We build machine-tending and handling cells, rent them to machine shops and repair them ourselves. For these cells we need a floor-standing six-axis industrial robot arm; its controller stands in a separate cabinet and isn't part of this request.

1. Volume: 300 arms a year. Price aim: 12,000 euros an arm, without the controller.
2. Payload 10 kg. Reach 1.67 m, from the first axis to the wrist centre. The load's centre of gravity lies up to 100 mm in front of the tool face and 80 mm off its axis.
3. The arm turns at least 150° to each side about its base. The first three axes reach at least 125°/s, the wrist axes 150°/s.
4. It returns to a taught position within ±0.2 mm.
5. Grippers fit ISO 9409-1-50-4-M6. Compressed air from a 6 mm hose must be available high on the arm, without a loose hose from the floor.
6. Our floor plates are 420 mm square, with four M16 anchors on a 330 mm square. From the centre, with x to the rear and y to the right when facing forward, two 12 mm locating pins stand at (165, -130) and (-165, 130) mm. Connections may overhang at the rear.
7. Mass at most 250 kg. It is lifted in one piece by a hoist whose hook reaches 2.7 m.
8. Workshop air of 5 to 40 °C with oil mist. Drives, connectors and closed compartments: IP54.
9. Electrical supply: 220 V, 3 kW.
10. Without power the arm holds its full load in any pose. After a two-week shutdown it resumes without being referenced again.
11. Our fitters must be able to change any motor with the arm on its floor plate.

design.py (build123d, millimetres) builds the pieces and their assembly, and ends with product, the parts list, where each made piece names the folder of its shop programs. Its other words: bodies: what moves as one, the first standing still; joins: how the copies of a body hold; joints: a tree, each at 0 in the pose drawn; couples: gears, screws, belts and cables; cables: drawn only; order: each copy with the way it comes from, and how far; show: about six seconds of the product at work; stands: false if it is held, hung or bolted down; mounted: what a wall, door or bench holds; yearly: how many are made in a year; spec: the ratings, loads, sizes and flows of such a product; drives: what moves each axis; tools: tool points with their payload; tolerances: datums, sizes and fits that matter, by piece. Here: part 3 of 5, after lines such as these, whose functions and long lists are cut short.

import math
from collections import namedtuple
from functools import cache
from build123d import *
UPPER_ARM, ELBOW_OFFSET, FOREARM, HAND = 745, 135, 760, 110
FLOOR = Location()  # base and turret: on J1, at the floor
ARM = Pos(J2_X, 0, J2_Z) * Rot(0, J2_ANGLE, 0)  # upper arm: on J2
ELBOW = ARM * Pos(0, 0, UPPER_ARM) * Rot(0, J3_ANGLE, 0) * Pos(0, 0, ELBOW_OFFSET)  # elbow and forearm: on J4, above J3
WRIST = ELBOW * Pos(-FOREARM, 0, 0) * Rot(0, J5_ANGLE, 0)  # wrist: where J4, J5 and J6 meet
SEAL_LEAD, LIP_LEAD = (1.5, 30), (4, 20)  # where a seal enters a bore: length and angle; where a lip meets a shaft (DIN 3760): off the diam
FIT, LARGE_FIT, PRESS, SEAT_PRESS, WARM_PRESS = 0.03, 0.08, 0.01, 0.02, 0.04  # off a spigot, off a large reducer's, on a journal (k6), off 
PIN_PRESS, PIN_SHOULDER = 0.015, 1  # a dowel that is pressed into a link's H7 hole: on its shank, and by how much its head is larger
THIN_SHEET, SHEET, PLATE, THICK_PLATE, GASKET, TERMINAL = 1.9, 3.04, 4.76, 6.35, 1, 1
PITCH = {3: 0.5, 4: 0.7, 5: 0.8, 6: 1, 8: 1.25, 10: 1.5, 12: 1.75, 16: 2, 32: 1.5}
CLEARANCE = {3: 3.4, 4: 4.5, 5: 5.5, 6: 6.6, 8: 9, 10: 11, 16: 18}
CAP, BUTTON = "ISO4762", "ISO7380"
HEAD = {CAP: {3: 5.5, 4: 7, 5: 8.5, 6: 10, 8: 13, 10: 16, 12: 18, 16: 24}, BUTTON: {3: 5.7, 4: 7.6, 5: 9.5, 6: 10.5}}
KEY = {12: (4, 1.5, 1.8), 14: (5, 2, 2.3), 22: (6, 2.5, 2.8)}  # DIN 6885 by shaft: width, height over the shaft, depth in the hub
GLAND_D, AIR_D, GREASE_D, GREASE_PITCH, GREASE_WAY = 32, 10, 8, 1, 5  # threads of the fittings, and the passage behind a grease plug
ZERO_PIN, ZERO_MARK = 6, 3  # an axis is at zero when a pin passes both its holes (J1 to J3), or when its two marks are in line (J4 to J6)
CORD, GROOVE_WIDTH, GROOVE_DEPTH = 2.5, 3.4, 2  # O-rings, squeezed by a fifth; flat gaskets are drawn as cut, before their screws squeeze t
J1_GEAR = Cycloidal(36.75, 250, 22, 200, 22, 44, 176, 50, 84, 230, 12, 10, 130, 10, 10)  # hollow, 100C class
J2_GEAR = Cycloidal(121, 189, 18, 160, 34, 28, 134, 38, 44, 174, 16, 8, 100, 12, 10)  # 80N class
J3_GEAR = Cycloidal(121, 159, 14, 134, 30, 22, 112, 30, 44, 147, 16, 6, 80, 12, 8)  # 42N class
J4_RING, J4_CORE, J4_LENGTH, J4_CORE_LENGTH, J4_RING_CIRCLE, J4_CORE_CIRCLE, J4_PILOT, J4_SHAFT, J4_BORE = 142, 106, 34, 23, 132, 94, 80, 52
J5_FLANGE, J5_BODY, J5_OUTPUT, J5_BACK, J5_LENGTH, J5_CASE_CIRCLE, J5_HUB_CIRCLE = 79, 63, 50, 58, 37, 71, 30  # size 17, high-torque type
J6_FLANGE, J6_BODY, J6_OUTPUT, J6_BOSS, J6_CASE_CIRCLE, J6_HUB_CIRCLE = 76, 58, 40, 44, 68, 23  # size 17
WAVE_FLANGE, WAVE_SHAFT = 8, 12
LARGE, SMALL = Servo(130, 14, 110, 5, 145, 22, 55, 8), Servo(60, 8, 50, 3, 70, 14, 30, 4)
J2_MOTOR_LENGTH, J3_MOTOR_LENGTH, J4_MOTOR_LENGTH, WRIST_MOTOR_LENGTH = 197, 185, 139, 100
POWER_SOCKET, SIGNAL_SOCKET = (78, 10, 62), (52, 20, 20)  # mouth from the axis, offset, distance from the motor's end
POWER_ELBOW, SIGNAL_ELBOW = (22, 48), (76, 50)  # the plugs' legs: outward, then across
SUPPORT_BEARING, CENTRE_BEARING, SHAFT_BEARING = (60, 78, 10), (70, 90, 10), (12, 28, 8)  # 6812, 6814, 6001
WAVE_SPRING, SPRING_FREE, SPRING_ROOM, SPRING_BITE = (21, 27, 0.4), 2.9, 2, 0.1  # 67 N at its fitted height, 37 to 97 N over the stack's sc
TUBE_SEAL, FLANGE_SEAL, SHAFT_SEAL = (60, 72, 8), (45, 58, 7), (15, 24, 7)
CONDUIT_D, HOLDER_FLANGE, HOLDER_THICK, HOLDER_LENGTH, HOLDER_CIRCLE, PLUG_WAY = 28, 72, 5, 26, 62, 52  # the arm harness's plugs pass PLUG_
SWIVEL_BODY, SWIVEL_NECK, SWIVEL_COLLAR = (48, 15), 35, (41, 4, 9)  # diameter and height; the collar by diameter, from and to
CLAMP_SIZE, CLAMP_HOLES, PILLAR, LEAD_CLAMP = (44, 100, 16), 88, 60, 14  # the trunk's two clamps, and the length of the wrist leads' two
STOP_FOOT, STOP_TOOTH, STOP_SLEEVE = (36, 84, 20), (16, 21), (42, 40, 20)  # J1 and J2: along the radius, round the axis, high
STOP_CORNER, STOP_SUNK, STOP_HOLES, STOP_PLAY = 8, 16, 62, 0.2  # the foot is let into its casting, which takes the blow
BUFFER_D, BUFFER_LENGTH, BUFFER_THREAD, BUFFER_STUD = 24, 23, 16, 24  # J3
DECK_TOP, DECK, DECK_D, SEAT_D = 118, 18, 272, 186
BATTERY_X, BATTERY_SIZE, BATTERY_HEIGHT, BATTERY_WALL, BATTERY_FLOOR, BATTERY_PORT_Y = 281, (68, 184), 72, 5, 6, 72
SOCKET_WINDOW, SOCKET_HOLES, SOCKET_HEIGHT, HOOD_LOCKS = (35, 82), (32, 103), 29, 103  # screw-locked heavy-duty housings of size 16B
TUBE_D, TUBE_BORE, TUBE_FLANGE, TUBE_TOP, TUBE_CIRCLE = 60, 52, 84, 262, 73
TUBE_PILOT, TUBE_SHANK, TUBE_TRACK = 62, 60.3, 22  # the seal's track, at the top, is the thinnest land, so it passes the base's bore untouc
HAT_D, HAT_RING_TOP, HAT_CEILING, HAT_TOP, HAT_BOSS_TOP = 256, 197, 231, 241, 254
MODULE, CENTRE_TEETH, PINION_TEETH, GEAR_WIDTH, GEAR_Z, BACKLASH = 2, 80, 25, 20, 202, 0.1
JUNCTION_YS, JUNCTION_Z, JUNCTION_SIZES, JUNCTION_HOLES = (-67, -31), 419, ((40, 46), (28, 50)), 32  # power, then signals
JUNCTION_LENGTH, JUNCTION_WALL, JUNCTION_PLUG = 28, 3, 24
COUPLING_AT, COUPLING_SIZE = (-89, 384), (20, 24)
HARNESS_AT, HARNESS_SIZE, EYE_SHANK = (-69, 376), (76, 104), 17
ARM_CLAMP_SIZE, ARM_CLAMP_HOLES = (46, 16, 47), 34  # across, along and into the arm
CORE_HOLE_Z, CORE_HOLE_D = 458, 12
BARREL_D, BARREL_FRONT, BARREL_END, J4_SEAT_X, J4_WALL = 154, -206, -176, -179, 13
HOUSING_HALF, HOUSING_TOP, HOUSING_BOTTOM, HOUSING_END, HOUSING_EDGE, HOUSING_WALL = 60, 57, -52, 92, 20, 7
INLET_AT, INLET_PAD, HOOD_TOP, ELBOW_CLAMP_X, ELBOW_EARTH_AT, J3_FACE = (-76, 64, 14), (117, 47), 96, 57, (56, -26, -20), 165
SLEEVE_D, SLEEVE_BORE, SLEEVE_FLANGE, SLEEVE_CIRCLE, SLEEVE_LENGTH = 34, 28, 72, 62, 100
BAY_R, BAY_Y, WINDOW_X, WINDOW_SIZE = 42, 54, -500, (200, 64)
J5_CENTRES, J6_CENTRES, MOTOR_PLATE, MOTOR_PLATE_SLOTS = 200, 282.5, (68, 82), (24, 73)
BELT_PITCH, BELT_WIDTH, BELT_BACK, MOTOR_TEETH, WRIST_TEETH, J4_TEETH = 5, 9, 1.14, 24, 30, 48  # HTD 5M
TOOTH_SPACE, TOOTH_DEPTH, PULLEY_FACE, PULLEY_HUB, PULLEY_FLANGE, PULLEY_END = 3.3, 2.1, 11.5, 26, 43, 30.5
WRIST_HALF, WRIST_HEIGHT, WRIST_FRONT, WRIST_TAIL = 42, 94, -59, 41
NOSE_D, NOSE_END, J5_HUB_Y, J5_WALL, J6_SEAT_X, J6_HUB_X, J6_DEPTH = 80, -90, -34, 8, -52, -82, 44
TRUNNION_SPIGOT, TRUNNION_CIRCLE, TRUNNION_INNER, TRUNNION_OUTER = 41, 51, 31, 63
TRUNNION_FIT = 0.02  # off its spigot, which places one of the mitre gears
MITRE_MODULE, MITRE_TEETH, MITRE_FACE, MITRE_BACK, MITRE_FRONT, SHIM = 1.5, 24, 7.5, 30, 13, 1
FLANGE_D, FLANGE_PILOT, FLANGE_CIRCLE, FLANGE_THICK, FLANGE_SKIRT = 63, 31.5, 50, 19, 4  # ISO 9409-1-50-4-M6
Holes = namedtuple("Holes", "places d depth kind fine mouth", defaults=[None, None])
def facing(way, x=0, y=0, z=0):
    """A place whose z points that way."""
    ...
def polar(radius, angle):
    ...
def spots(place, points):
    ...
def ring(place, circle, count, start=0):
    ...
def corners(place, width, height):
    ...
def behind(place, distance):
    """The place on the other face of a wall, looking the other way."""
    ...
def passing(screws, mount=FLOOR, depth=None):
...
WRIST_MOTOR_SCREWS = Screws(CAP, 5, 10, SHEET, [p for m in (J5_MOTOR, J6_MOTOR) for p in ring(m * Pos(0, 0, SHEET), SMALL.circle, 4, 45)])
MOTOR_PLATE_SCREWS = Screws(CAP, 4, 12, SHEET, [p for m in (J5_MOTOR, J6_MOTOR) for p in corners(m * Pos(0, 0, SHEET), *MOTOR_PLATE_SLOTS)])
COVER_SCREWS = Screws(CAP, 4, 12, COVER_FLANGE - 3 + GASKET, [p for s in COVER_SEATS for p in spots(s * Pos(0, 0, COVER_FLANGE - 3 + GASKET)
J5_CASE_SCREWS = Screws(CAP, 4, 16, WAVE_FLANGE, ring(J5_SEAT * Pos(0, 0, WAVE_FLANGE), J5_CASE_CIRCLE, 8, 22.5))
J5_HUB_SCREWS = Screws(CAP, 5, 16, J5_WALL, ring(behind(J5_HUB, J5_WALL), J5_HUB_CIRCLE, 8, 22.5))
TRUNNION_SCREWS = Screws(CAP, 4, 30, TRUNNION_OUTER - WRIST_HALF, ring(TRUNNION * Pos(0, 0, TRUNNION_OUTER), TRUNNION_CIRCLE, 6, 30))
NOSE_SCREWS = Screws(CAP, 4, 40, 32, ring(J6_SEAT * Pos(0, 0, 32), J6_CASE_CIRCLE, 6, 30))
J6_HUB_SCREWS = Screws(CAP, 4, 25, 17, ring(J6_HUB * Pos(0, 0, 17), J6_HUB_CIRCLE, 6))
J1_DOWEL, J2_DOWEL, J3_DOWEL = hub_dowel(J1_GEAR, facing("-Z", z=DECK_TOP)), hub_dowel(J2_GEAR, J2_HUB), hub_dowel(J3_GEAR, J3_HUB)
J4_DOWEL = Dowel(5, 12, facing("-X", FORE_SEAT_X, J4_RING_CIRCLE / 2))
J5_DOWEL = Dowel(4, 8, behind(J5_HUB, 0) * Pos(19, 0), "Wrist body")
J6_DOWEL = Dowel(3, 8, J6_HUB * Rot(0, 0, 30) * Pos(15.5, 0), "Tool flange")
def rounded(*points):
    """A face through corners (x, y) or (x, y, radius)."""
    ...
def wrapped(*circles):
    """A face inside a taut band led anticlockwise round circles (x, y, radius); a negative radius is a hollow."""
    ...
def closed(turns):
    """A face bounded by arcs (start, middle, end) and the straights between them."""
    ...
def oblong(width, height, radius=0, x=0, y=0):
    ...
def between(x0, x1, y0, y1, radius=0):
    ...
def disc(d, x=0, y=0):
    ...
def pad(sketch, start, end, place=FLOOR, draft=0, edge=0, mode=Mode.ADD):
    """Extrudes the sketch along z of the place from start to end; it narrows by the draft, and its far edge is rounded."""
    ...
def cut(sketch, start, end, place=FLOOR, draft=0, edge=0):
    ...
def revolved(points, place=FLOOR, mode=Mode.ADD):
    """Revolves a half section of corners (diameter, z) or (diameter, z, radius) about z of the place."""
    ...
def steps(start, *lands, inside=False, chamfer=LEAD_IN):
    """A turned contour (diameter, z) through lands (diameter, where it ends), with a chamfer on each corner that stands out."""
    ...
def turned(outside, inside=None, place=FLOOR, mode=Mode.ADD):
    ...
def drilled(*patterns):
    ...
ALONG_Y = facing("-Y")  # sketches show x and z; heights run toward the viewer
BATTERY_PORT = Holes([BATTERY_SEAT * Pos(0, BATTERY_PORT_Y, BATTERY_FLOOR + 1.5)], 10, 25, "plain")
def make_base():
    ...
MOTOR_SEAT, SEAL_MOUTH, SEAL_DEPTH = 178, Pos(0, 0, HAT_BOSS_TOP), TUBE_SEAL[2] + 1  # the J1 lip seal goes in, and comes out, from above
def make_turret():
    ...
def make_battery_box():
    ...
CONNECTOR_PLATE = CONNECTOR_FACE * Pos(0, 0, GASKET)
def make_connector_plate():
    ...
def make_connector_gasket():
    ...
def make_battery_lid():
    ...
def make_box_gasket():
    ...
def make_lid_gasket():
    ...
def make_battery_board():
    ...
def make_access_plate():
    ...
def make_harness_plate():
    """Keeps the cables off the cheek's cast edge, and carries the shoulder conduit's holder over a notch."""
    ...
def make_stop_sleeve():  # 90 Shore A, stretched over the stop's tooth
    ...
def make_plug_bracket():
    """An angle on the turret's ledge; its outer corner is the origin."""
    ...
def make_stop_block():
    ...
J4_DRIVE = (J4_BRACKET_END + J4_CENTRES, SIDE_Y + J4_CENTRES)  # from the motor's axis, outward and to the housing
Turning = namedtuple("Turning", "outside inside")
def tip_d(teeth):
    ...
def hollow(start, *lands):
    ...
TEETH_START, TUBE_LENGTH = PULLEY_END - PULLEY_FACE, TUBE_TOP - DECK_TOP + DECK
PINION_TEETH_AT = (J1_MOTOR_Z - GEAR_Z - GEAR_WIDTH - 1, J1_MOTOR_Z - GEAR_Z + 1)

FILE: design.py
CENTRE_TOP, NOSE_LENGTH, FLANGE_LENGTH = HAT_CEILING + CENTRE_BEARING[2] - GEAR_Z, J6_SEAT_X - NOSE_END, HAND + J6_HUB_X
SHAFT_ENDS = (MITRE_FRONT + 0.5, BAY_Y + SMALL.shaft_length)
SHAFT_COLLAR = (TRUNNION_INNER + SHAFT_BEARING[2], TRUNNION_OUTER - SHAFT_BEARING[2])
TRACK_ENDS = (TUBE_LENGTH - TUBE_TRACK, TUBE_LENGTH - LIP_LEAD[0] / 2 / math.tan(math.radians(LIP_LEAD[1])))
CABLE_TUBE = Turning(steps(-6, (TUBE_FLANGE, 0)) + [(TUBE_PILOT - FIT, 0), (TUBE_PILOT - FIT, DECK - 2), (TUBE_SHANK, DECK), (TUBE_SHANK, TRACK_ENDS[0]),
                                                   *[(TUBE_D, z) for z in TRACK_ENDS], (TUBE_D - LIP_LEAD[0], TUBE_LENGTH)],
                     steps(-6, (TUBE_BORE, TUBE_LENGTH), inside=True, chamfer=1))
TUBE_RING = (TUBE_PILOT - 2 * GROOVE_DEPTH, DECK / 2)  # bore and height of the O-ring that keeps J1's grease out of the base
CABLE_SLEEVE = Turning(steps(-SLEEVE_LENGTH, (SLEEVE_D, 0), (SLEEVE_FLANGE, 4)), hollow(-SLEEVE_LENGTH, (SLEEVE_BORE, 4)))
CENTRE_BLANK = Turning(steps(0, (MODULE * (CENTRE_TEETH + 2), GEAR_WIDTH), (76, CENTRE_TOP - CENTRE_BEARING[2]), (CENTRE_BEARING[0] + PRESS, CENTRE_TOP)),
                       hollow(0, (J1_GEAR.bore - 2, 3), (TUBE_D + 3, CENTRE_TOP)))
PINION_HUB, PINION_WINDOW_D = 38, 8  # a hole in the hub, over the middle of the key, lets a stylus reach the keyway's flanks
PINION_WINDOW = Holes([facing("+X", PINION_HUB / 2, 0, 0.6 * LARGE.shaft_length)], PINION_WINDOW_D, (PINION_HUB - LARGE.shaft) / 2 - KEY[LARGE.shaft][2], "plain")
PINION_BLANK = Turning(steps(LARGE.collar, (PINION_HUB, PINION_TEETH_AT[0]), (MODULE * (PINION_TEETH + 2), PINION_TEETH_AT[1])),
                       hollow(LARGE.collar, (LARGE.shaft, LARGE.shaft_length + 0.5), (32, PINION_TEETH_AT[1])))
MOTOR_PULLEY = Turning(steps(SMALL.collar, (PULLEY_HUB, TEETH_START - 2), (PULLEY_FLANGE, TEETH_START), (tip_d(MOTOR_TEETH), PULLEY_END)),
                       hollow(SMALL.collar, (SMALL.shaft, PULLEY_END)))
WRIST_HUB = TRUNNION_OUTER + SHIM - BAY_Y  # a shim ring keeps the hub off the bearing's seal and outer ring
WRIST_PULLEY = Turning(steps(WRIST_HUB, (20, TEETH_START), (tip_d(WRIST_TEETH), PULLEY_END)), hollow(WRIST_HUB, (WAVE_SHAFT, PULLEY_END)))
J5_BACK_Z = J5_LENGTH - BAY_Y - J5_HUB_Y  # the J5 reducer's back, from its seat; the J5 pulley's hub is cut back to clear it
J5_KEY_LENGTH, J5_KEY_PLACE = 10, 24
J4_PULLEY_BLANK = Turning(steps(0, (tip_d(J4_TEETH), PULLEY_FACE)), hollow(0, (J4_SHAFT, 2), (J4_BORE, PULLEY_FACE)))
# The bearing at the mitre gear is pressed in and locates the cross shaft. The other slides in its seat, and a wave spring pushes it outward, as the gear's thrust does.
SPRING_SEAT = SHAFT_COLLAR[1] - SPRING_ROOM
SEAL_SEAT = SPRING_SEAT - 1 - SHAFT_SEAL[2]
TRUNNION_BLANK = Turning(steps(TRUNNION_INNER, (TRUNNION_SPIGOT - TRUNNION_FIT, WRIST_HALF), (SUPPORT_BEARING[0] + PRESS, BAY_Y), (65, TRUNNION_OUTER)),
                         hollow(TRUNNION_INNER, (SHAFT_BEARING[1] - SEAT_PRESS, SHAFT_COLLAR[0]), (SHAFT_SEAL[1], SHAFT_COLLAR[0] + 2), (20, SEAL_SEAT),
                                (SHAFT_SEAL[1], SPRING_SEAT), (SHAFT_BEARING[1], TRUNNION_OUTER)))
# Bore and height of the O-rings that close the mitre gears' room
TRUNNION_RING, J5_RING, J6_RING = (TRUNNION_SPIGOT - 2 * GROOVE_DEPTH, 37), (J5_OUTPUT - 2 * GROOVE_DEPTH, 4), (J6_BOSS - 2 * GROOVE_DEPTH, -8)
CROSS_BLANK = Turning(steps(SHAFT_ENDS[0], (WAVE_SHAFT, SHAFT_COLLAR[0]), (SHAFT_SEAL[0], SHAFT_COLLAR[1]), (WAVE_SHAFT, SHAFT_ENDS[1])), None)
NOSE_BLANK = Turning(steps(WAVE_FLANGE, (NOSE_D, NOSE_LENGTH), chamfer=1), hollow(WAVE_FLANGE, (J6_BODY, NOSE_LENGTH)))
FLANGE_BLANK = Turning(steps(-FLANGE_SKIRT, (FLANGE_SEAL[0], FLANGE_LENGTH - FLANGE_THICK), (FLANGE_D, FLANGE_LENGTH)),
                       hollow(-FLANGE_SKIRT, (J6_OUTPUT, 0), (12, J6_HUB_SCREWS.grip), (FLANGE_PILOT, FLANGE_LENGTH)))
TUBE_HOLES, SLEEVE_HOLES = [passing(TUBE_SCREWS, TUBE_SEAT)], [passing(SLEEVE_SCREWS, SLEEVE_SEAT)]
CENTRE_HOLES, J4_PULLEY_HOLES = [passing(CENTRE_SCREWS, CENTRE_GEAR)], [passing(J4_PULLEY_SCREWS, J4_PULLEY)]
TRUNNION_HOLES, NOSE_HOLES = [passing(TRUNNION_SCREWS, TRUNNION)], [passing(NOSE_SCREWS, J6_SEAT, NOSE_SCREWS.grip - WAVE_FLANGE + 1)]
CROSS_HOLES = [tapped(CROSS_MITRE_SCREW, CROSS_SHAFT), tapped(CROSS_PULLEY_SCREW, CROSS_SHAFT)]
FLANGE_FACE = Pos(0, 0, FLANGE_LENGTH)
FLANGE_HOLES = [passing(J6_HUB_SCREWS, J6_HUB), Holes(ring(FLANGE_FACE, FLANGE_CIRCLE, 4, 45), 6, 9, "tapped"),
                Holes(spots(FLANGE_FACE, [(0, -FLANGE_CIRCLE / 2)]), 6, 8, "reamed")]
NOSE_MARK, FLANGE_MARK = (Holes([facing("+X", d / 2, 0, z)], ZERO_MARK, 2.5, "plain") for d, z in ((NOSE_D, NOSE_LENGTH - 5), (FLANGE_D, FLANGE_LENGTH - 14)))
FLANGE_JIG = [clocked(J6_DOWEL, J6_HUB), FLANGE_MARK]
KEY_LENGTH, KEY_PLACES, NOSE_COUNTERBORE = 12, (MITRE_BACK - 7.5, BAY_Y + 18), 7.5


def keyway(shaft):
    width, _, depth = KEY[shaft]
    cut(between(0, shaft / 2 + depth, -width / 2, width / 2), -100, 100)


def involute(module, teeth, radius):
    """Half the angle of a tooth at that radius; 20 degree pressure angle."""
    base, roll = module * teeth / 2 * math.cos(math.radians(20)), lambda a: math.tan(a) - a
    return math.degrees((math.pi / 2 - BACKLASH / module) / teeth + roll(math.radians(20)) - roll(math.acos(min(base / radius, 1))))


def spur_teeth(teeth, start, end):
    """Cuts the gaps into a blank, leaving a tooth on +x."""
    pitch = MODULE * teeth / 2
    radii = [pitch + MODULE * k for k in (-0.9, 0, 1.15)]
    flank = [Vector(*polar(r, 180 / teeth - involute(MODULE, teeth, r))) for r in radii]
    root = Vector(pitch - 1.25 * MODULE, 0)
    other = [Vector(p.X, -p.Y) for p in flank]
    gap = closed([other, [flank[2], flank[1], flank[0]], [flank[0], root, other[0]]])
    add([Pos(0, 0, start - 1) * Solid.extrude(gap, (0, 0, end - start + 2)).rotate(Axis.Z, 360 * (k + 0.5) / teeth) for k in range(teeth)], mode=Mode.SUBTRACT)


def belt_teeth(teeth, start, end):
    """HTD 5M grooves, with straight flanks."""
    with BuildSketch(Plane.XY.offset(start)) as grooves:
        with PolarLocations(tip_d(teeth) / 2 - TOOTH_DEPTH + TOOTH_SPACE, teeth):
            SlotOverall(2 * TOOTH_SPACE, TOOTH_SPACE)
    extrude(grooves.sketch, end - start, mode=Mode.SUBTRACT)


def lathe_piece(blank, holes=()):
    with BuildPart() as piece:
        turned(*blank)
        if holes:
            drilled(*holes)
    return piece.part


def ring_groove(bore, z):
    """For an O-ring of that bore, round a spigot."""
    outer, low, high = bore + 4 * GROOVE_DEPTH, z - GROOVE_WIDTH / 2, z + GROOVE_WIDTH / 2
    revolved([(bore, low), (outer, low), (outer, high), (bore, high)], mode=Mode.SUBTRACT)


def make_cable_tube():
    with BuildPart() as tube:
        turned(*CABLE_TUBE)
        ring_groove(*TUBE_RING)
        drilled(*TUBE_HOLES)
    return tube.part


def make_cable_sleeve():
    return lathe_piece(CABLE_SLEEVE, SLEEVE_HOLES)


def make_trunnion():
    with BuildPart() as trunnion:
        turned(*TRUNNION_BLANK)
        ring_groove(*TRUNNION_RING)
        drilled(*TRUNNION_HOLES)
    return trunnion.part


def make_tool_flange():
    return lathe_piece(FLANGE_BLANK, FLANGE_HOLES + FLANGE_JIG)


def make_wrist_nose():
    with BuildPart() as nose:
        turned(*NOSE_BLANK)
        for place in NOSE_HOLES[0].places:
            cut(disc(NOSE_COUNTERBORE), 0, 10, place)
        drilled(*NOSE_HOLES, NOSE_MARK)
    return nose.part


def make_centre_gear():
    with BuildPart() as gear:
        turned(*CENTRE_BLANK)
        spur_teeth(CENTRE_TEETH, 0, GEAR_WIDTH)
        drilled(*CENTRE_HOLES)
    return gear.part


def make_pinion():
    with BuildPart() as pinion:
        turned(*PINION_BLANK)
        spur_teeth(PINION_TEETH, *PINION_TEETH_AT)
        keyway(LARGE.shaft)
        drilled(PINION_WINDOW)
    return pinion.part


def make_motor_pulley():
    with BuildPart() as pulley:
        turned(*MOTOR_PULLEY)
        belt_teeth(MOTOR_TEETH, TEETH_START, PULLEY_END)
        keyway(SMALL.shaft)
    return pulley.part

def make_wrist_pulley():
    with BuildPart() as pulley:
        turned(*WRIST_PULLEY)
        belt_teeth(WRIST_TEETH, TEETH_START, PULLEY_END)
        keyway(WAVE_SHAFT)
    return pulley.part


def make_j5_pulley():
    with BuildPart() as pulley:
        add(make_wrist_pulley())
        cut(disc(PULLEY_FLANGE), 0, J5_BACK_Z + 1)
    return pulley.part


def make_j4_pulley():
    with BuildPart() as pulley:
        turned(*J4_PULLEY_BLANK)
        belt_teeth(J4_TEETH, 0, PULLEY_FACE)
        drilled(*J4_PULLEY_HOLES)
    return pulley.part


def key(shaft, length, z, mode=Mode.ADD):
    """A round-ended parallel key on +x of the shaft, or its seat."""
    width, proud, _ = KEY[shaft]
    pad(oblong(width - 0.02 * (mode == Mode.ADD), length, width / 2 - 0.01, 0, z), shaft / 2 + proud - width, shaft / 2 + proud, facing("+X"), mode=mode)


def make_cross_shaft():
    with BuildPart() as shaft:
        turned(*CROSS_BLANK)
        for z in KEY_PLACES:
            key(WAVE_SHAFT, KEY_LENGTH + 0.2, z, Mode.SUBTRACT)
        drilled(*CROSS_HOLES)
    return shaft.part


# ---------------------------------------------------------------- bought pieces
@cache
def make_screw(standard, d, length):
    head, high = HEAD[standard][d], d if standard == CAP else 0.55 * d
    crown = [(head, 0.9 * high), (0.9 * head, high)] if standard == CAP else [(head, 0.15 * high), (0.88 * head, 0.45 * high), (0.62 * head, 0.82 * high), (0.4 * head, high)]
    with BuildPart() as screw:
        revolved([(0, -length), (0.8 * d, -length), (d, -length + 0.1 * d), (d, 0), (head, 0), *crown, (0, high)])
        cut(rounded(*[polar(0.46 * d if standard == CAP else 0.35 * d, 60 * k) for k in range(6)]), 0.45 * high, high)
    return screw.part


def make_dowel(d, length, shank):
    """A diamond pin: its head is relieved along x, so that it clocks the link and leaves the centring to the pilot.."""
    with BuildPart() as pin:
        turned([(0.8 * shank, 0), (shank, 0.1 * shank), (shank, length / 2), (d - FIT, length / 2), (d - FIT, length - 0.1 * d), (0.8 * d - FIT, length)])
        for side in (FLOOR, Rot(0, 0, 180)):
            cut(rounded((0.38 * d, 0), (0.1 * d, -d / 2), (d, -d / 2), (d, d / 2), (0.1 * d, d / 2)), length / 2, length, side)
    return pin.part


def make_o_ring(bore):
    with BuildPart() as seal:
        Torus((bore + CORD) / 2, CORD / 2)
    return seal.part


def make_ring(bore, outside, width):
    return lathe_piece(Turning(steps(0, (outside, width), chamfer=0.3), steps(0, (bore, width), inside=True, chamfer=0.3)))


def make_bearing(sizes, ring_name):
    bore, outside, width = sizes
    split = bore + 0.32 * (outside - bore)
    return make_ring(bore, split, width) if ring_name == "inner" else make_ring(split + 0.1, outside, width)


def make_wave_spring():
    """Three waves, drawn a little into the two faces that they press on.."""
    bore, outside, thick = WAVE_SPRING
    rise = SPRING_ROOM + 2 * SPRING_BITE - thick
    rims = [Edge.make_spline([Vector(*polar(d / 2, a), rise * math.sin(math.radians(1.5 * a)) ** 2 - SPRING_BITE) for a in range(0, 360, 15)], periodic=True)
            for d in (bore, outside)]
    with BuildPart() as spring:
        add(Solid.extrude(Face.make_surface_from_curves(*rims), (0, 0, thick)))
    return spring.part


def make_lip_seal(bore, outside, width):
    with BuildPart() as seal:
        revolved([(outside - 0.6, 0), (outside, 0.3), (outside, width), (bore + 1, width), (bore - 0.4, 2), (bore + 3, 1),
                  (bore + 4, width - 1.5), (outside - 3, width - 1.5), (outside - 3, 0)])
    return seal.part


def face_groove(bore, z, way):
    inner, outer, floor = bore - 0.4, bore - 0.4 + 2 * GROOVE_WIDTH, z + way * GROOVE_DEPTH
    revolved([(inner, z), (inner, floor), (outer, floor), (outer, z)], mode=Mode.SUBTRACT)


def shaft_end(d, z, way=1):
    """The tapped hole in a shaft's end."""
    return Holes([Pos(0, 0, z) * Rot(90 - 90 * way, 0, 0)], d, 2.5 * d + 8 * (d > 5), "tapped")


MOTOR_RING, SOCKET_D = 114, {"power": 28, "signal": 18}
SMALL_FLANGE_HOLES = Holes(ring(FLOOR, SMALL.circle, 4, 45), 5, SMALL.flange, "tapped through")
J4_FLANGE_HOLES = SMALL_FLANGE_HOLES._replace(d=CLEARANCE[5], kind="plain")


def socket(length, kind):
    reach, offset, back = POWER_SOCKET if kind == "power" else SIGNAL_SOCKET
    return facing("+X", reach, offset, back - length)


def socket_threads(length):
    return [{"male": True, "d": d, "pitch": 1, "from": xyz(socket(length, kind)), "to": xyz(socket(length, kind) * Pos(0, 0, -8))} for kind, d in SOCKET_D.items()]


def make_large_motor(length):
    """130 frame: flange, stator, brake and encoder cap; the shaft points along +z and the sockets along +x."""
    brake, cap = 78 - length, 42 - length
    with BuildPart() as motor:
        pad(oblong(LARGE.frame, LARGE.frame, 17), -LARGE.flange, 0)
        turned(steps(0, (LARGE.spigot - FIT, LARGE.spigot_length)))
        pad(rounded(*[(*polar(68, 22.5 + 45 * k), 12) for k in range(8)]), -LARGE.flange, brake)
        pad(disc(119), brake, cap + 6, edge=5)
        pad(disc(98), cap + 6, cap, edge=2)
        pad(disc(72), cap, -length, edge=4)
        for x, y in (polar(63, 60 + 90 * k) for k in range(4)):
            pad(disc(14, x, y), brake + 4, brake - 14, edge=1)
            pad(disc(8.5, x, y), brake - 14, brake - 18, edge=1)
            cut(rounded(*[polar(2.3, 60 * k) for k in range(6)]), brake - 15, brake - 18, Pos(x, y))
        for angle in (120, 300):
            pad(between(52, 67, -5, 5, 2), brake, brake - 22, Rot(0, 0, angle), edge=1)  # lugs on the brake's housing
        for x, y in (polar(43, 45 + 90 * k) for k in range(4)):
            pad(disc(6, x, y), cap, cap - 2, edge=1)
            cut(rounded(*[polar(1.4, 60 * k) for k in range(6)]), cap - 0.5, cap - 2, Pos(x, y))
        for kind, d in SOCKET_D.items():
            pad(oblong(d + 6, d + 6, 3), -34, -13, socket(length, kind))
            pad(disc(d), -13, 0, socket(length, kind))
        face_groove(MOTOR_RING, 0, -1)
        cut(disc(LARGE.shaft + 8.1), -30, 10)
        drilled(Holes(ring(FLOOR, LARGE.circle, 4, 45), CLEARANCE[8], LARGE.flange, "plain"))
    return motor.part


def make_small_motor(length, holes):
    """60 frame with brake and encoder; its two flat plugs, on +x of the cap, are drawn as part of it."""
    cap = 0.27 * length - length
    with BuildPart() as motor:
        pad(oblong(SMALL.frame, SMALL.frame, 3), -SMALL.flange, 0)
        turned(steps(0, (SMALL.spigot - FIT, SMALL.spigot_length)))
        pad(rounded(*[(i * a, j * b, 2) for i, j, flip in ((1, 1, 1), (-1, 1, -1), (-1, -1, 1), (1, -1, -1)) for a, b in ((30, 20), (20, 30))[::flip]]), -SMALL.flange, cap)
        for place in holes.places:
            cut(disc(11), -SMALL.flange, cap, place)
        cut(oblong(SMALL.frame + 2, SMALL.frame + 2) - oblong(SMALL.frame - 1.2, SMALL.frame - 1.2), -0.42 * length, -0.42 * length - 0.8)  # the brake's seam
        pad(disc(SMALL.frame - 1), cap, -length, edge=3)
        for place in corners(FLOOR, 33, 55):
            pad(disc(4), cap, cap - 2.5, place, edge=0.5)
        for side in (1, -1):
            pad(oblong(14, 20, 2, side * 9, 15 - length), 22, 40, facing("+X"), edge=1)
        cut(disc(SMALL.shaft + 4.1), -20, 10)
        drilled(holes)
    return motor.part


def make_motor_shaft(servo):
    with BuildPart() as shaft:
        turned(steps(-29 if servo is LARGE else -19, (servo.shaft + servo.collar, servo.collar), (servo.shaft - 0.01, servo.shaft_length)))
        key(servo.shaft, 0.6 * servo.shaft_length, 0.6 * servo.shaft_length)
        drilled(shaft_end(6 if servo is LARGE else 5, servo.shaft_length))
    return shaft.part


def make_motor_plug(kind):
    """An elbow plug with a coupling ring: it screws on along -z, and its cable leaves along +x."""
    d, (out, across) = SOCKET_D[kind], POWER_ELBOW if kind == "power" else SIGNAL_ELBOW
    with BuildPart() as plug:
        turned(steps(-8, (d + 7, 6), (d + 2, out / 2 + 2), (d - 1, out)))
        with Locations((0, 0, out)):
            Sphere(d / 2 + 1)
        turned(steps(0, (d - 4, across - 18), (d, across - 8), (d - 8, across)), place=facing("+X", z=out))
        cut(disc(d), -8, 0)
    return plug.part


def case_ring(gear):
    """Bore and height of the O-ring on the case's spigot."""
    return gear.spigot - 2 * GROOVE_DEPTH, -7


def hub_ring(gear):
    """Bore of the O-ring on the output's face: inside the screws, so that no hole passes it by."""
    return gear.bore + 12


def output_holes(gear):
    return Holes(ring(Pos(0, 0, gear.length), gear.hub_circle, gear.hub_count), gear.hub_d, 22, "tapped")


def make_reducer_case(gear):
    """Pin ring and main bearings. Its flange seats on z = 0, and the output is toward +z."""
    with BuildPart() as case:
        turned(steps(-gear.back, (gear.spigot - LARGE_FIT, 0), (gear.flange, gear.thick), (gear.output + 18, gear.nose)), hollow(-gear.back, (gear.output + 0.1, gear.nose)))
        ring_groove(*case_ring(gear))
        drilled(Holes(ring(Pos(0, 0, gear.thick), gear.case_circle, gear.case_count, 180 / gear.case_count), CLEARANCE[gear.case_d], gear.thick, "plain"))
    return case.part


def make_reducer_output(gear):
    with BuildPart() as carrier:
        turned(steps(-gear.back, (gear.output - LARGE_FIT, gear.length)), hollow(-gear.back, (gear.bore, gear.length)))
        face_groove(hub_ring(gear), gear.length, -1)
        drilled(output_holes(gear), pinned(hub_dowel(gear, Pos(0, 0, gear.length))))
    return carrier.part


def make_input_gear():
    """Keyed on the motor shaft; the teeth inside the reducer are left off."""
    with BuildPart() as gear:
        turned(steps(LARGE.collar, (J2_GEAR.bore - 2, LARGE.shaft_length + 6), (26, LARGE.collar + INPUT_LENGTH)),
               hollow(LARGE.collar, (LARGE.shaft, LARGE.shaft_length + 0.5), (CLEARANCE[6], LARGE.collar + INPUT_LENGTH)))
        cut(between(0, LARGE.shaft / 2 + KEY[22][2], -KEY[22][0] / 2, KEY[22][0] / 2), 0, LARGE.shaft_length)
    return gear.part


SUN_HOLES = [tapped(CENTRE_SCREWS, CENTRE_GEAR, 10)]
J4_CORE_HOLES, J4_INPUT_HOLES = [passing(J4_CORE_SCREWS, J4_SEAT)], [tapped(J4_PULLEY_SCREWS, J4_SEAT)]
J4_RING_HOLES = [tapped(J4_RING_SCREWS, J4_SEAT), tapped(SLEEVE_SCREWS, J4_SEAT, 8), pinned(J4_DOWEL, J4_SEAT)]
J5_OUTPUT_HOLES, J5_INPUT_HOLES = [tapped(J5_HUB_SCREWS, J5_HUB), pinned(J5_DOWEL, J5_HUB)], [shaft_end(5, SMALL.shaft_length)]
J6_INPUT_END = J6_SEAT_X + SHAFT_ENDS[0]
J6_OUTPUT_HOLES, J6_INPUT_HOLES = [tapped(J6_HUB_SCREWS, J6_HUB), pinned(J6_DOWEL, J6_HUB)], [shaft_end(5, J6_INPUT_END, -1)]


def make_j1_sun():
    return lathe_piece(Turning(steps(-44, (J1_GEAR.bore - 2, -10), (116, 0), (J1_GEAR.bore - 2 - FIT, 2.5)), hollow(-44, (TUBE_D + 3, 2.5))), SUN_HOLES)


def make_j4_case():
    with BuildPart() as case:
        turned(steps(-8, (J4_PILOT - FIT, 0), (J4_CORE, J4_CORE_LENGTH)), hollow(-8, (J4_SHAFT + 0.1, J4_CORE_LENGTH)))
        for place in J4_CORE_HOLES[0].places:
            cut(disc(9.5), 0, 10, place)
        drilled(*J4_CORE_HOLES)
    return case.part


def make_j4_output():
    """A cup over the case, with holes for the key that tightens the case's screws."""
    inside = hollow(3, (J4_CORE + 0.1, J4_CORE_LENGTH + 1), (J4_SHAFT + 0.1, J4_LENGTH - 2), (J4_CORE + 4, J4_LENGTH))
    key_holes = Holes([p * Pos(0, 0, 16) for p in J4_CORE_HOLES[0].places], 9.5, 9, "plain")
    return lathe_piece(Turning(steps(3, (J4_RING - LARGE_FIT, J4_LENGTH)), inside), J4_RING_HOLES + [key_holes])


def make_j4_input():
    end = J4_SEAT_X - J4_PULLEY.position.X - 2
    return lathe_piece(Turning(steps(end, (J4_SHAFT - FIT, J4_LENGTH - 4)), hollow(end, (J4_BORE, J4_LENGTH - 4))), J4_INPUT_HOLES)


def make_j5_case():
    blank = Turning(steps(-10, (J5_BODY - FIT, 0), (J5_FLANGE, WAVE_FLANGE), (J5_BACK, J5_BACK_Z)), hollow(-10, (J5_OUTPUT + 0.1, J5_BACK_Z - 3.5), (15.1, J5_BACK_Z)))
    return lathe_piece(blank, [passing(J5_CASE_SCREWS, J5_SEAT, WAVE_FLANGE)])


def make_j5_output():
    with BuildPart() as output:
        turned(steps(0, (J5_OUTPUT - FIT, BAY_Y + J5_HUB_Y - 4)))
        ring_groove(*J5_RING)
        drilled(*J5_OUTPUT_HOLES)
    return output.part


def make_j5_input():
    with BuildPart() as shaft:
        turned(steps(-3.5, (J5_OUTPUT - 2, J5_BACK_Z - 4), (15, J5_BACK_Z + 1), (WAVE_SHAFT - 0.01, SMALL.shaft_length)))
        key(WAVE_SHAFT, J5_KEY_LENGTH, J5_KEY_PLACE)
        drilled(*J5_INPUT_HOLES)
    return shaft.part


def make_j6_case():
    length = J6_SEAT_X - J6_HUB_X - FLANGE_SKIRT - 1
    with BuildPart() as case:
        turned(steps(-20, (J6_BOSS - FIT, 0), (J6_FLANGE, WAVE_FLANGE), (J6_BODY - FIT, length)), hollow(-20, (15.1, 3), (J6_OUTPUT + 0.1, length)))
        ring_groove(*J6_RING)
        drilled(Holes(ring(Pos(0, 0, WAVE_FLANGE), J6_CASE_CIRCLE, 6, 30), CLEARANCE[4], WAVE_FLANGE, "plain"))
    return case.part


def make_j6_output():
    return lathe_piece(Turning(steps(-16, (J6_OUTPUT - FIT, 0)), None), J6_OUTPUT_HOLES)


def make_j6_input():
    with BuildPart() as shaft:
        turned(steps(J6_INPUT_END, (WAVE_SHAFT - 0.01, J6_SEAT_X + MITRE_BACK + SHIM), (15, 3.5), (J6_OUTPUT - 2, 13.5)))
        key(WAVE_SHAFT, KEY_LENGTH + 0.2, J6_SEAT_X + KEY_PLACES[0], Mode.SUBTRACT)
        drilled(*J6_INPUT_HOLES)
    return shaft.part


def make_mitre_gear():
    """The apex of its pitch cone is the origin."""
    pitch = MITRE_MODULE * MITRE_TEETH / 2
    cone = pitch * math.sqrt(2)
    small, lean = 1 - MITRE_FACE / cone, math.sqrt(0.5)
    root = (2 * (pitch - 1.25 * MITRE_MODULE * lean), pitch + 1.25 * MITRE_MODULE * lean)
    flank = [polar(r, involute(MITRE_MODULE, 2 * cone / MITRE_MODULE, r)) for r in (cone + MITRE_MODULE * k for k in (-1.6, -0.9, -0.4, 0, 0.5, 1))]
    heel = [Vector(pitch + (u - cone) * lean, v, pitch - (u - cone) * lean) for u, v in flank + [(u, -v) for u, v in flank[::-1]]]
    tooth = Solid.make_loft([Wire.make_polygon([p * k for p in heel]) for k in (0.998, small + 0.004)], ruled=True)
    with BuildPart() as gear:
        revolved([(WAVE_SHAFT, MITRE_FRONT), (small * root[0] - 2.4, MITRE_FRONT), (small * root[0] - 1.2, small * root[1] + 0.6), (small * root[0], small * root[1]), root,
                  (root[0] - 4, root[1] + 2), (22, root[1] + 2), (22, MITRE_BACK), (WAVE_SHAFT, MITRE_BACK)])
        add([tooth.rotate(Axis.Z, 360 * k / MITRE_TEETH) for k in range(MITRE_TEETH)])
        keyway(WAVE_SHAFT)
    return gear.part


def make_key():
    with BuildPart() as piece:
        key(WAVE_SHAFT, KEY_LENGTH, 0)
    return piece.part


def make_belt(teeth, centres):
    """From the motor's pulley, at the origin, to the other one along +x; its teeth are left off."""
    small, large, start = tip_d(MOTOR_TEETH) / 2, tip_d(teeth) / 2, TEETH_START + (PULLEY_FACE - BELT_WIDTH) / 2
    with BuildPart() as belt:
        pad(wrapped((0, 0, small + BELT_BACK), (centres, 0, large + BELT_BACK)), start, start + BELT_WIDTH)
        cut(wrapped((0, 0, small), (centres, 0, large)), 0, PULLEY_END)
    return belt.part


JUNCTION_TAPPED, COUPLING_TAPPED = Holes(ring(behind(FLOOR, 0), JUNCTION_HOLES, 2, 90), 4, 9, "tapped"), Holes([behind(FLOOR, 0)], 4, 9, "tapped")


def make_junction(size, key_side):
    """A surface socket whose cable enters at the top, with a keyway on one side."""
    width, height = (side - 2 * JUNCTION_WALL for side in size)
    with BuildPart() as junction:
        pad(oblong(*size, 4), 0, JUNCTION_LENGTH)
        cut(oblong(width + 0.3, height + 0.3, 4), JUNCTION_LENGTH / 2, JUNCTION_LENGTH)
        cut(oblong(4.3, 8.3, 0, key_side * width / 2), JUNCTION_LENGTH / 2, JUNCTION_LENGTH)
        drilled(JUNCTION_TAPPED)
    return junction.part


def make_junction_plug(size, key_side):  # its latch is left off
    width, height = (side - 2 * JUNCTION_WALL for side in size)
    with BuildPart() as plug:
        pad(oblong(width, height, 4), JUNCTION_LENGTH / 2, JUNCTION_LENGTH + 6)
        pad(oblong(width, height, 4), JUNCTION_LENGTH + 6, JUNCTION_LENGTH + JUNCTION_PLUG, draft=4, edge=2)
        pad(oblong(4, 8, 0, key_side * width / 2), JUNCTION_LENGTH / 2, JUNCTION_LENGTH)
    return plug.part


def make_air_coupling():  # one hose plugs into its end and one into its side; their ports are left off
    d, length = COUPLING_SIZE
    return lathe_piece(Turning(steps(0, (d, 6), (d - 2, 8), (d, length - 4), (d - 6, length)), None), [COUPLING_TAPPED])


SOCKET_TAPPED = tapped(HOOD_SCREWS, ELBOW_SOCKET)


def make_elbow_plug():  # a 16B hood with the conduit's fitting on top
    with BuildPart() as hood:
        pad(oblong(SOCKET_WINDOW[0] - 0.4, SOCKET_WINDOW[1] - 0.4, 3), 14, SOCKET_HEIGHT)
        cut(oblong(27.4, 70.4, 2), 14, 26.5)
        pad(oblong(43, 93, 4), SOCKET_HEIGHT, HOOD_TOP - 16, edge=3)
        pad(oblong(10, 113, 5), SOCKET_HEIGHT, SOCKET_HEIGHT + HOOD_SCREWS.grip)
        turned(steps(HOOD_TOP - 16, (CONDUIT_D + 8, HOOD_TOP)))
        drilled(passing(HOOD_SCREWS, ELBOW_SOCKET))
    return hood.part


def make_panel_socket():
    with BuildPart() as housing:
        pad(oblong(43, 113, 4), 0, 4)
        pad(oblong(43, 93, 4), 4, SOCKET_HEIGHT)
        pad(oblong(10, 113, 5), 4, SOCKET_HEIGHT)
        pad(oblong(SOCKET_WINDOW[0] - 2, SOCKET_WINDOW[1] - 2, 3), -12, 0)
        cut(oblong(*SOCKET_WINDOW, 3), 10, SOCKET_HEIGHT)
        pad(oblong(27, 70, 2), 10, 26)
        drilled(Holes(corners(Pos(0, 0, 4), *SOCKET_HOLES), CLEARANCE[4], 4, "plain"), SOCKET_TAPPED)
    return housing.part


EARTH_BARREL = facing("+X", 20, 0, 3)  # where the lead goes in


def make_earth_terminal():  # its teeth are left off
    with BuildPart() as terminal:
        pad(wrapped((0, 0, 6), (16, 0, 2)), 0, TERMINAL)
        turned(steps(-10, (5.5, 0)), place=EARTH_BARREL)
        cut(disc(6.4), 0, TERMINAL)
    return terminal.part


def stud(d, length, fine=None):
    return [{"male": True, "d": d, "pitch": fine or PITCH[d], "from": [0, 0, 0], "to": [0, 0, -length]}]


def make_buffer():
    with BuildPart() as buffer:
        revolved([(0, -BUFFER_STUD), (BUFFER_THREAD, -BUFFER_STUD), (BUFFER_THREAD, 0), (BUFFER_D, 0), (BUFFER_D, BUFFER_LENGTH, 2), (0, BUFFER_LENGTH)])
        cut(rounded(*[polar(5.8, 60 * k) for k in range(6)]), BUFFER_LENGTH - 6, BUFFER_LENGTH)
    return buffer.part


def make_eye_bolt():
    with BuildPart() as bolt:
        revolved([(0, -EYE_SHANK), (10, -EYE_SHANK), (10, 0), (25, 0), (25, 4), (14, 8), (0, 8)])
        with Locations(ALONG_Y * Pos(0, 22.6)):
            Torus(17.5, 5)
    return bolt.part


Lead = namedtuple("Lead", "d x y")  # a cable, and where it lies in a gland or clamp
TRUNK = {"arm power": Lead(12, -8, 0), "J1 power": Lead(10, -7, -12.5), "J2 power": Lead(10, -7, 12.5), "arm signals": Lead(9, 7, 0),
         "J1 encoder": Lead(7, 8, -10), "J2 encoder": Lead(7, 8, 10), "air": Lead(6, 2, -17.5), "earth": Lead(4, 2, 17)}
MOTOR_LEADS = [Lead(10, -3, -5), Lead(7, -5, 5), Lead(6, 6, -2), Lead(6, 3, 6)]
ARM_LEADS = [Lead(12, -5, 1), Lead(9, 6, -1), Lead(6, 3, 7.5), Lead(4, -1, -8)]
WRIST_LEADS = [Lead(6, x, y) for x in (4, -4) for y in (4, -4)]
BRIDGE_Y, BRIDGE_ZS = -31, (22, -22, 9, -9)  # where the wrist leads lie in the forearm's clamp
BATTERY_LEAD = Lead(4, 0, 0)
GLAND_ENDS, CLAMP_ENDS = (-9, 22), (-8, 4)


def sealed(leads, start, end):
    for lead in leads:
        cut(disc(lead.d + 0.2, lead.x, lead.y), start, end)


def make_gland(leads):
    with BuildPart() as gland:
        turned(steps(GLAND_ENDS[0], (GLAND_D, 0), (GLAND_D + 6, 6), (GLAND_D + 3, GLAND_ENDS[1])))
        pad(rounded(*[polar(GLAND_D / 2 + 6, 60 * k) for k in range(6)]), 0, 6)
        sealed(leads, *GLAND_ENDS)
    return gland.part


def make_grommet(bore, leads):
    with BuildPart() as grommet:
        turned(steps(CLAMP_ENDS[0], (bore + 0.4, CLAMP_ENDS[1])))
        sealed(leads, *CLAMP_ENDS)
    return grommet.part


# The clamps, the conduit holder and swivels, and the gland are split, and close round the finished harness; the halves of each are one solid
ELBOW_CLAMP_HOLES, PILLAR_HOLES = [tapped(ELBOW_CLAMP_SCREWS, ELBOW_CLAMP)], [Holes([Pos(0, 0, PILLAR)], 5, 12, "tapped")]
ARM_CLAMP_TAPPED = [tapped(ARM_CLAMP_SCREWS, HATCH_PLATE)]


def make_trunk_clamp():  # an oval two-bolt flange
    middle, ear = (0, 0, CLAMP_SIZE[0] / 2), (CLAMP_SIZE[1] - CLAMP_HOLES) / 2
    with BuildPart() as clamp:
        pad(wrapped(middle, (0, CLAMP_HOLES / 2, ear), middle, (0, -CLAMP_HOLES / 2, ear)), 0, CLAMP_SIZE[2])
        sealed(TRUNK.values(), 0, CLAMP_SIZE[2])
        drilled(passing(clamp_screws(FLOOR)))
    return clamp.part


def make_pillar():
    with BuildPart() as pillar:
        turned(steps(-6, (5, 0.5)))
        pad(rounded(*[polar(4.6, 60 * k) for k in range(6)]), 0, PILLAR)
        drilled(*PILLAR_HOLES)
    return pillar.part


def make_conduit_holder():
    blank = Turning(steps(0, (HOLDER_FLANGE, HOLDER_THICK), (CONDUIT_D + 14, HOLDER_LENGTH)), hollow(0, (CONDUIT_D + 0.2, HOLDER_LENGTH)))
    return lathe_piece(blank, [passing(holder_screws(FLOOR))])


def make_swivel_flange():
    (d, height), (collar, start, end) = SWIVEL_BODY, SWIVEL_COLLAR
    inside = hollow(0, (SWIVEL_NECK + 0.4, start - 0.2), (collar + 0.6, end + 0.2), (SWIVEL_NECK + 0.4, height))
    return lathe_piece(Turning(steps(0, (HOLDER_FLANGE, HOLDER_THICK), (d, height)), inside), [passing(holder_screws(FLOOR))])


def make_swivel_sleeve():
    """Holds the conduit's end, and turns in the flange."""
    collar, start, end = SWIVEL_COLLAR
    outside = steps(start, (collar, end), (SWIVEL_NECK, SWIVEL_BODY[1] + 0.5), (CONDUIT_D + 14, HOLDER_LENGTH))
    return lathe_piece(Turning(outside, steps(start, (CONDUIT_D + 0.2, HOLDER_LENGTH), inside=True, chamfer=1.5)))


def make_arm_clamp():
    with BuildPart() as clamp:
        pad(oblong(*ARM_CLAMP_SIZE[:2], 2), 0, -ARM_CLAMP_SIZE[2])
        for lead in ARM_LEADS[:3]:
            cut(disc(lead.d + 0.2, lead.x, lead.y), -LEAD_CLAMP, LEAD_CLAMP, HATCH_PLATE.inverse() * ARM_GRIP)
        drilled(*ARM_CLAMP_TAPPED)
    return clamp.part


def make_blanking_plug():
    with BuildPart() as plug:
        revolved([(0, -6), (CORE_HOLE_D - 1, -6), (CORE_HOLE_D + 0.4, -4), (CORE_HOLE_D + 0.4, 0), (CORE_HOLE_D + 4, 0), (CORE_HOLE_D + 3, 1.2), (0, 1.2)])
    return plug.part


def make_elbow_clamp():
    with BuildPart() as clamp:
        pad(between(-12, HOUSING_HALF - HOUSING_WALL, -13, 13, 2), -LEAD_CLAMP / 2, LEAD_CLAMP / 2)
        sealed(WRIST_LEADS, -LEAD_CLAMP, LEAD_CLAMP)
        drilled(*ELBOW_CLAMP_HOLES)
    return clamp.part


def make_forearm_clamp():  # a bridge across the window in the belt bay's floor
    with BuildPart() as clamp:
        pad(oblong(LEAD_CLAMP, MOTOR_PLATE[1], 6), 0, FORE_CLAMP_SCREWS.grip)
        pad(oblong(LEAD_CLAMP, WINDOW_SIZE[1] - 6, 2), 0, -BAY_Y - BRIDGE_Y - 7)
        for lead, z in zip(WRIST_LEADS, BRIDGE_ZS):
            cut(disc(lead.d + 0.2, z, -BAY_Y - BRIDGE_Y), -LEAD_CLAMP, LEAD_CLAMP, facing("+X"))
        drilled(passing(FORE_CLAMP_SCREWS, FORE_CLAMP))
    return clamp.part


def make_air_fitting():
    with BuildPart() as fitting:
        turned(steps(-6, (AIR_D, 0), (12, 9), (14, 14)))
        pad(rounded(*[polar(9, 60 * k) for k in range(6)]), 0, 6)
        cut(disc(6.2), -6, 14)
    return fitting.part


def make_drain_fitting():
    with BuildPart() as fitting:
        turned(steps(-6, (GREASE_D, 0), (12, 14)), hollow(-6, (GREASE_WAY, 0), (6.2, 14)))
    return fitting.part


def make_drain_port():  # with its cap on
    with BuildPart() as port:
        turned(steps(-6, (AIR_D, 0), (12, 8), (15, 18)))
        pad(rounded(*[polar(9, 60 * k) for k in range(6)]), 0, 6)
        cut(disc(6.2), -6, 12)
    return port.part

def make_grease_plug():
    """Its 1:16 taper thread seats and seals in the port."""
    with BuildPart() as plug:
        revolved([(0, -8), (GREASE_D - 0.5, -8), (GREASE_D, 0), (0, 0)])
        cut(rounded(*[polar(2.3, 60 * k) for k in range(6)]), -4, 0)
    return plug.part


# ---------------------------------------------------------------- screws: pattern, the frame it is given in, the body it moves with
FASTENERS = {
    "Anchor screw": (ANCHOR_SCREWS, FLOOR, "base"),
    "Connector plate screw": (CONNECTOR_SCREWS, FLOOR, "base"),
    "Socket screw": (SOCKET_SCREWS, FLOOR, "base"),
    "Battery box screw": (BATTERY_SCREWS, FLOOR, "base"),
    "Battery lid screw": (LID_SCREWS, FLOOR, "base"),
    "Board screw": (BOARD_SCREWS, FLOOR, "base"),
    "Cable tube screw": (TUBE_SCREWS, FLOOR, "base"),
    "Base earth screw": (BASE_EARTH_SCREW, FLOOR, "base"),
    "Turret earth screw": (TURRET_EARTH_SCREW, FLOOR, "turret"),
    "J1 output screw": (J1_HUB_SCREWS, FLOOR, "base"),
    "J1 case screw": (J1_CASE_SCREWS, FLOOR, "turret"),
    "Centre gear screw": (CENTRE_SCREWS, FLOOR, "J1 input"),
    "Pinion screw": (PINION_SCREW, FLOOR, "J1 rotor"),
    "J1 stop screw": (J1_STOP_SCREWS, FLOOR, "base"),
    "J2 stop screw": (J2_STOP_SCREWS, FLOOR, "turret"),
    "Base clamp screw": (BASE_CLAMP_SCREWS, FLOOR, "base"),
    "Turret clamp screw": (TURRET_CLAMP_SCREWS, FLOOR, "turret"),
    "Turret holder screw": (TURRET_HOLDER_SCREWS, FLOOR, "turret"),
    "Access plate screw": (ACCESS_SCREWS, FLOOR, "turret"),
    "Plug bracket screw": (BRACKET_SCREWS, FLOOR, "turret"),
    "Harness plate screw": (HARNESS_SCREWS, FLOOR, "turret"),
    "Junction screw": (JUNCTION_SCREWS, FLOOR, "turret"),
    "J1 motor screw": (J1_MOTOR_SCREWS, FLOOR, "turret"),
    "J2 motor screw": (J2_MOTOR_SCREWS, FLOOR, "turret"),
    "J2 case screw": (J2_CASE_SCREWS, FLOOR, "turret"),
    "J2 input screw": (J2_INPUT_SCREW, FLOOR, "J2 rotor"),
    "J2 output screw": (J2_HUB_SCREWS, ARM, "upper arm"),
    "J3 output screw": (J3_HUB_SCREWS, ARM, "upper arm"),
    "Shoulder cap screw": (SHOULDER_CAP_SCREWS, ARM, "upper arm"),
    "Elbow cap screw": (ELBOW_CAP_SCREWS, ARM, "upper arm"),
    "Arm holder screw": (ARM_HOLDER_SCREWS, ARM, "upper arm"),
    "Arm hatch screw": (HATCH_SCREWS, ARM, "upper arm"),
    "Arm clamp screw": (ARM_CLAMP_SCREWS, ARM, "upper arm"),
    "Arm earth screw": (ARM_EARTH_SCREW, ARM, "upper arm"),
    "J3 motor screw": (J3_MOTOR_SCREWS, ELBOW, "elbow"),
    "J3 case screw": (J3_CASE_SCREWS, ELBOW, "elbow"),
    "J3 input screw": (J3_INPUT_SCREW, ELBOW, "J3 rotor"),
    "Top plate screw": (PAD_SCREWS, ELBOW, "elbow"),
    "Rear cover screw": (REAR_SCREWS, ELBOW, "elbow"),
    "Elbow socket screw": (ELBOW_SOCKET_SCREWS, ELBOW, "elbow"),
    "Hood screw": (HOOD_SCREWS, ELBOW, "elbow"),
    "Elbow clamp screw": (ELBOW_CLAMP_SCREWS, ELBOW, "elbow"),
    "Forearm clamp screw": (FORE_CLAMP_SCREWS, ELBOW, "forearm"),
    "Elbow earth screw": (ELBOW_EARTH_SCREW, ELBOW, "elbow"),
    "J4 case screw": (J4_CORE_SCREWS, ELBOW, "elbow"),
    "Sleeve screw": (SLEEVE_SCREWS, ELBOW, "forearm"),
    "J4 bracket screw": (J4_FOOT_SCREWS, ELBOW, "elbow"),
    "J4 motor screw": (J4_MOTOR_SCREWS, ELBOW, "elbow"),
    "Guard screw": (GUARD_SCREWS, ELBOW, "elbow"),
    "J4 pulley screw": (J4_PULLEY_SCREWS, ELBOW, "J4 input"),
    "J4 shaft screw": (J4_PULLEY_SCREW, ELBOW, "J4 rotor"),
    "J4 output screw": (J4_RING_SCREWS, ELBOW, "forearm"),
    "Wrist motor screw": (WRIST_MOTOR_SCREWS, ELBOW, "forearm"),
    "Motor plate screw": (MOTOR_PLATE_SCREWS, ELBOW, "forearm"),
    "Forearm cover screw": (COVER_SCREWS, ELBOW, "forearm"),
    "J5 case screw": (J5_CASE_SCREWS, ELBOW, "forearm"),
    "J5 shaft screw": (J5_PULLEY_SCREW, ELBOW, "J5 rotor"),
    "J6 shaft screw": (J6_PULLEY_SCREW, ELBOW, "J6 rotor"),
    "J5 input screw": (J5_INPUT_SCREW, ELBOW, "J5 input"),
    "J5 output screw": (J5_HUB_SCREWS, WRIST, "wrist"),
    "Trunnion screw": (TRUNNION_SCREWS, WRIST, "wrist"),
    "Nose screw": (NOSE_SCREWS, WRIST, "wrist"),
    "Cross pulley screw": (CROSS_PULLEY_SCREW, WRIST, "cross shaft"),
    "Cross mitre screw": (CROSS_MITRE_SCREW, WRIST, "cross shaft"),
    "J6 mitre screw": (J6_MITRE_SCREW, WRIST, "J6 input"),
    "J6 output screw": (J6_HUB_SCREWS, WRIST, "tool flange"),
}
DOWELS = {"J1": (J1_DOWEL, FLOOR), "J2": (J2_DOWEL, ARM), "J3": (J3_DOWEL, ARM), "J4": (J4_DOWEL, ELBOW), "J5": (J5_DOWEL, WRIST), "J6": (J6_DOWEL, WRIST)}


def screw_name(name):
    """Thread lock goes on screws that spin with a drive, or that clamp less than their diameter; an earth screw is locked by its terminal's teeth."""
    pattern, _, body = FASTENERS[name]
    loosens = body.endswith(("rotor", "input", "shaft")) or pattern.grip < pattern.d
    return f"{name}, thread lock" if loosens and "earth" not in name else name


def screws(name):
    pattern, frame, _ = FASTENERS[name]
    return [frame * place * make_screw(*pattern[:3]) for place in pattern.places]


def dowel(axis):
    pin, frame = DOWELS[axis]
    if pin.link:
        return frame * behind(pin.place, -pin.length / 2) * make_dowel(dowel_head(pin), pin.length, pin.d + PIN_PRESS)
    return frame * pin.place * lift(-pin.length / 2) * make_dowel(pin.d, pin.length, pin.d)


def lift(z):
    return Pos(0, 0, z)


SEATED = GROOVE_DEPTH - CORD / 2  # an O-ring's middle, inside the face of its groove
LARGE_MOTORS = [(J1_MOTOR, J2_MOTOR_LENGTH), (J2_MOTOR, J2_MOTOR_LENGTH), (ELBOW * J3_MOTOR, J3_MOTOR_LENGTH)]
SMALL_MOTORS = [ELBOW * J4_MOTOR, ELBOW * J5_MOTOR, ELBOW * J6_MOTOR]
PLUGS = {kind: [motor * socket(length, kind) * Rot(0, 0, turn) for (motor, length), turn in zip(LARGE_MOTORS, (90, 0, 0))] for kind in SOCKET_D}
J2_OUTPUT, J3_OUTPUT = ARM * J2_HUB * lift(-J2_GEAR.length), ARM * J3_HUB * lift(-J3_GEAR.length)
DRIVEN_PULLEYS = [ELBOW * J5_SEAT, WRIST * CROSS_SHAFT * lift(BAY_Y)]
HALF_TURN = Rot(0, 0, 180)
STOPS = [stop * lift(-STOP_SUNK) for stop in (J1_STOP, J2_STOP)]
GREASE_PLUGS = [J1_VENT, J2_INLET, ELBOW * J3_INLET] + [ARM * p for p in HUB_OUTLETS] + [WRIST * p for p in MITRE_PORTS]
EARTHS = [frame * seat for frame, seat in zip((FLOOR, FLOOR, ARM, ELBOW), EARTH_SEATS)]
CONDUIT_HOLDERS = [frame * holder for frame, holder in zip((FLOOR, ARM, ARM), HOLDERS)]
GUARD_END = J4_GUARD * facing("-X", J4_DRIVE[1]) * Rot(0, 0, -90)

if __name__ == "__main__":
    large_shaft, small_shaft, input_gear, panel_socket = make_motor_shaft(LARGE), make_motor_shaft(SMALL), make_input_gear(), make_panel_socket()
    two_kw, wrist_motor, air_fitting = make_large_motor(J2_MOTOR_LENGTH), make_small_motor(WRIST_MOTOR_LENGTH, SMALL_FLANGE_HOLES), make_air_fitting()

    def each(piece, places):
        return [place * piece for place in places]

    assembly = Compound(children=[
        make_base(),  # Base-1
        CONNECTOR_FACE * make_connector_gasket(),  # Connector gasket-1
        CONNECTOR_PLATE * make_connector_plate(),  # Connector plate-1
        SOCKETS[0] * panel_socket,  # Power socket-1
        SOCKETS[1] * panel_socket,  # Signal socket-1
        *each(make_pillar(), PILLARS),  # Clamp pillar
        *each(make_trunk_clamp(), [BASE_CLAMP, TURRET_CLAMP]),  # Trunk clamp
        J1_HOSE * make_drain_fitting(),  # Grease drain fitting-1
        DRAIN_PORT * make_drain_port(),  # Grease drain port-1
        *each(air_fitting, [AIR_INLET, ELBOW * AIR_OUTLET]),  # Air fitting
        BATTERY_PAD * make_box_gasket(),  # Box gasket-1
        BATTERY_SEAT * make_battery_box(),  # Battery box-1
        BATTERY_SEAT * Pos(0, BATTERY_PORT_Y, -CLAMP_ENDS[0]) * make_grommet(BATTERY_PORT.d, [BATTERY_LEAD]),  # Battery grommet-1
        BOARD_SEAT * make_battery_board(),  # Battery board-1
        BATTERY_RIM * make_lid_gasket(),  # Lid gasket-1
        BATTERY_LID * make_battery_lid(),  # Battery lid-1
        TUBE_SEAT * make_cable_tube(),  # J1 cable tube-1
        TUBE_SEAT * lift(TUBE_RING[1]) * make_o_ring(TUBE_RING[0]),  # Tube O-ring-1
        *each(make_earth_terminal(), EARTHS),  # Earth terminal
        *each(make_stop_block(), STOPS),  # Stop block
        *each(make_stop_sleeve(), [stop * lift(STOP_FOOT[2]) for stop in STOPS]),  # Stop sleeve
        *each(make_buffer(), [ARM * p for p in J3_BUFFERS]),  # Stop buffer
        dowel("J1"),  # J1 dowel-1
        dowel("J2"),  # J2 dowel-1
        dowel("J3"),  # J3 dowel-1
        dowel("J4"),  # J4 dowel-1
        dowel("J5"),  # J5 dowel-1
        dowel("J6"),  # J6 dowel-1
        J1_SEAT * make_reducer_case(J1_GEAR),  # J1 reducer case-1
        J1_SEAT * make_reducer_output(J1_GEAR),  # J1 reducer output-1
        CENTRE_GEAR * make_j1_sun(),  # J1 reducer input-1
        J1_SEAT * lift(case_ring(J1_GEAR)[1]) * make_o_ring(case_ring(J1_GEAR)[0]),  # J1 case O-ring-1
        J1_SEAT * lift(J1_GEAR.length - SEATED) * make_o_ring(hub_ring(J1_GEAR)),  # J1 output O-ring-1
        CENTRE_GEAR * make_centre_gear(),  # J1 centre gear-1
        lift(HAT_CEILING) * make_bearing(CENTRE_BEARING, "inner"),  # Centre bearing inner ring-1
        lift(HAT_CEILING) * make_bearing(CENTRE_BEARING, "outer"),  # Centre bearing outer ring-1
        SEAL_MOUTH * lift(-SEAL_DEPTH) * make_lip_seal(*TUBE_SEAL),  # J1 lip seal-1
        make_turret(),  # Turret-1
        ACCESS_FACE * make_access_plate(),  # Access plate-1
        *each(make_eye_bolt(), EYE_BOLTS),  # Eye bolt
        BRACKET_SEAT * make_plug_bracket(),  # Plug bracket-1
        HARNESS_SEAT * make_harness_plate(),  # Harness plate-1
        JUNCTIONS[0] * make_junction(JUNCTION_SIZES[0], 1),  # Arm power socket-1
        JUNCTIONS[0] * make_junction_plug(JUNCTION_SIZES[0], 1),  # Arm power plug-1
        JUNCTIONS[1] * make_junction(JUNCTION_SIZES[1], -1),  # Arm signal socket-1
        JUNCTIONS[1] * make_junction_plug(JUNCTION_SIZES[1], -1),  # Arm signal plug-1
        AIR_COUPLING * make_air_coupling(),  # Air coupling-1
        CONDUIT_HOLDERS[0] * make_conduit_holder(),  # Conduit holder-1
        *each(make_swivel_flange(), CONDUIT_HOLDERS[1:]),  # Conduit swivel flange
        *each(make_swivel_sleeve(), CONDUIT_HOLDERS[1:]),  # Conduit swivel sleeve
        *each(make_grease_plug(), GREASE_PLUGS),  # Grease plug
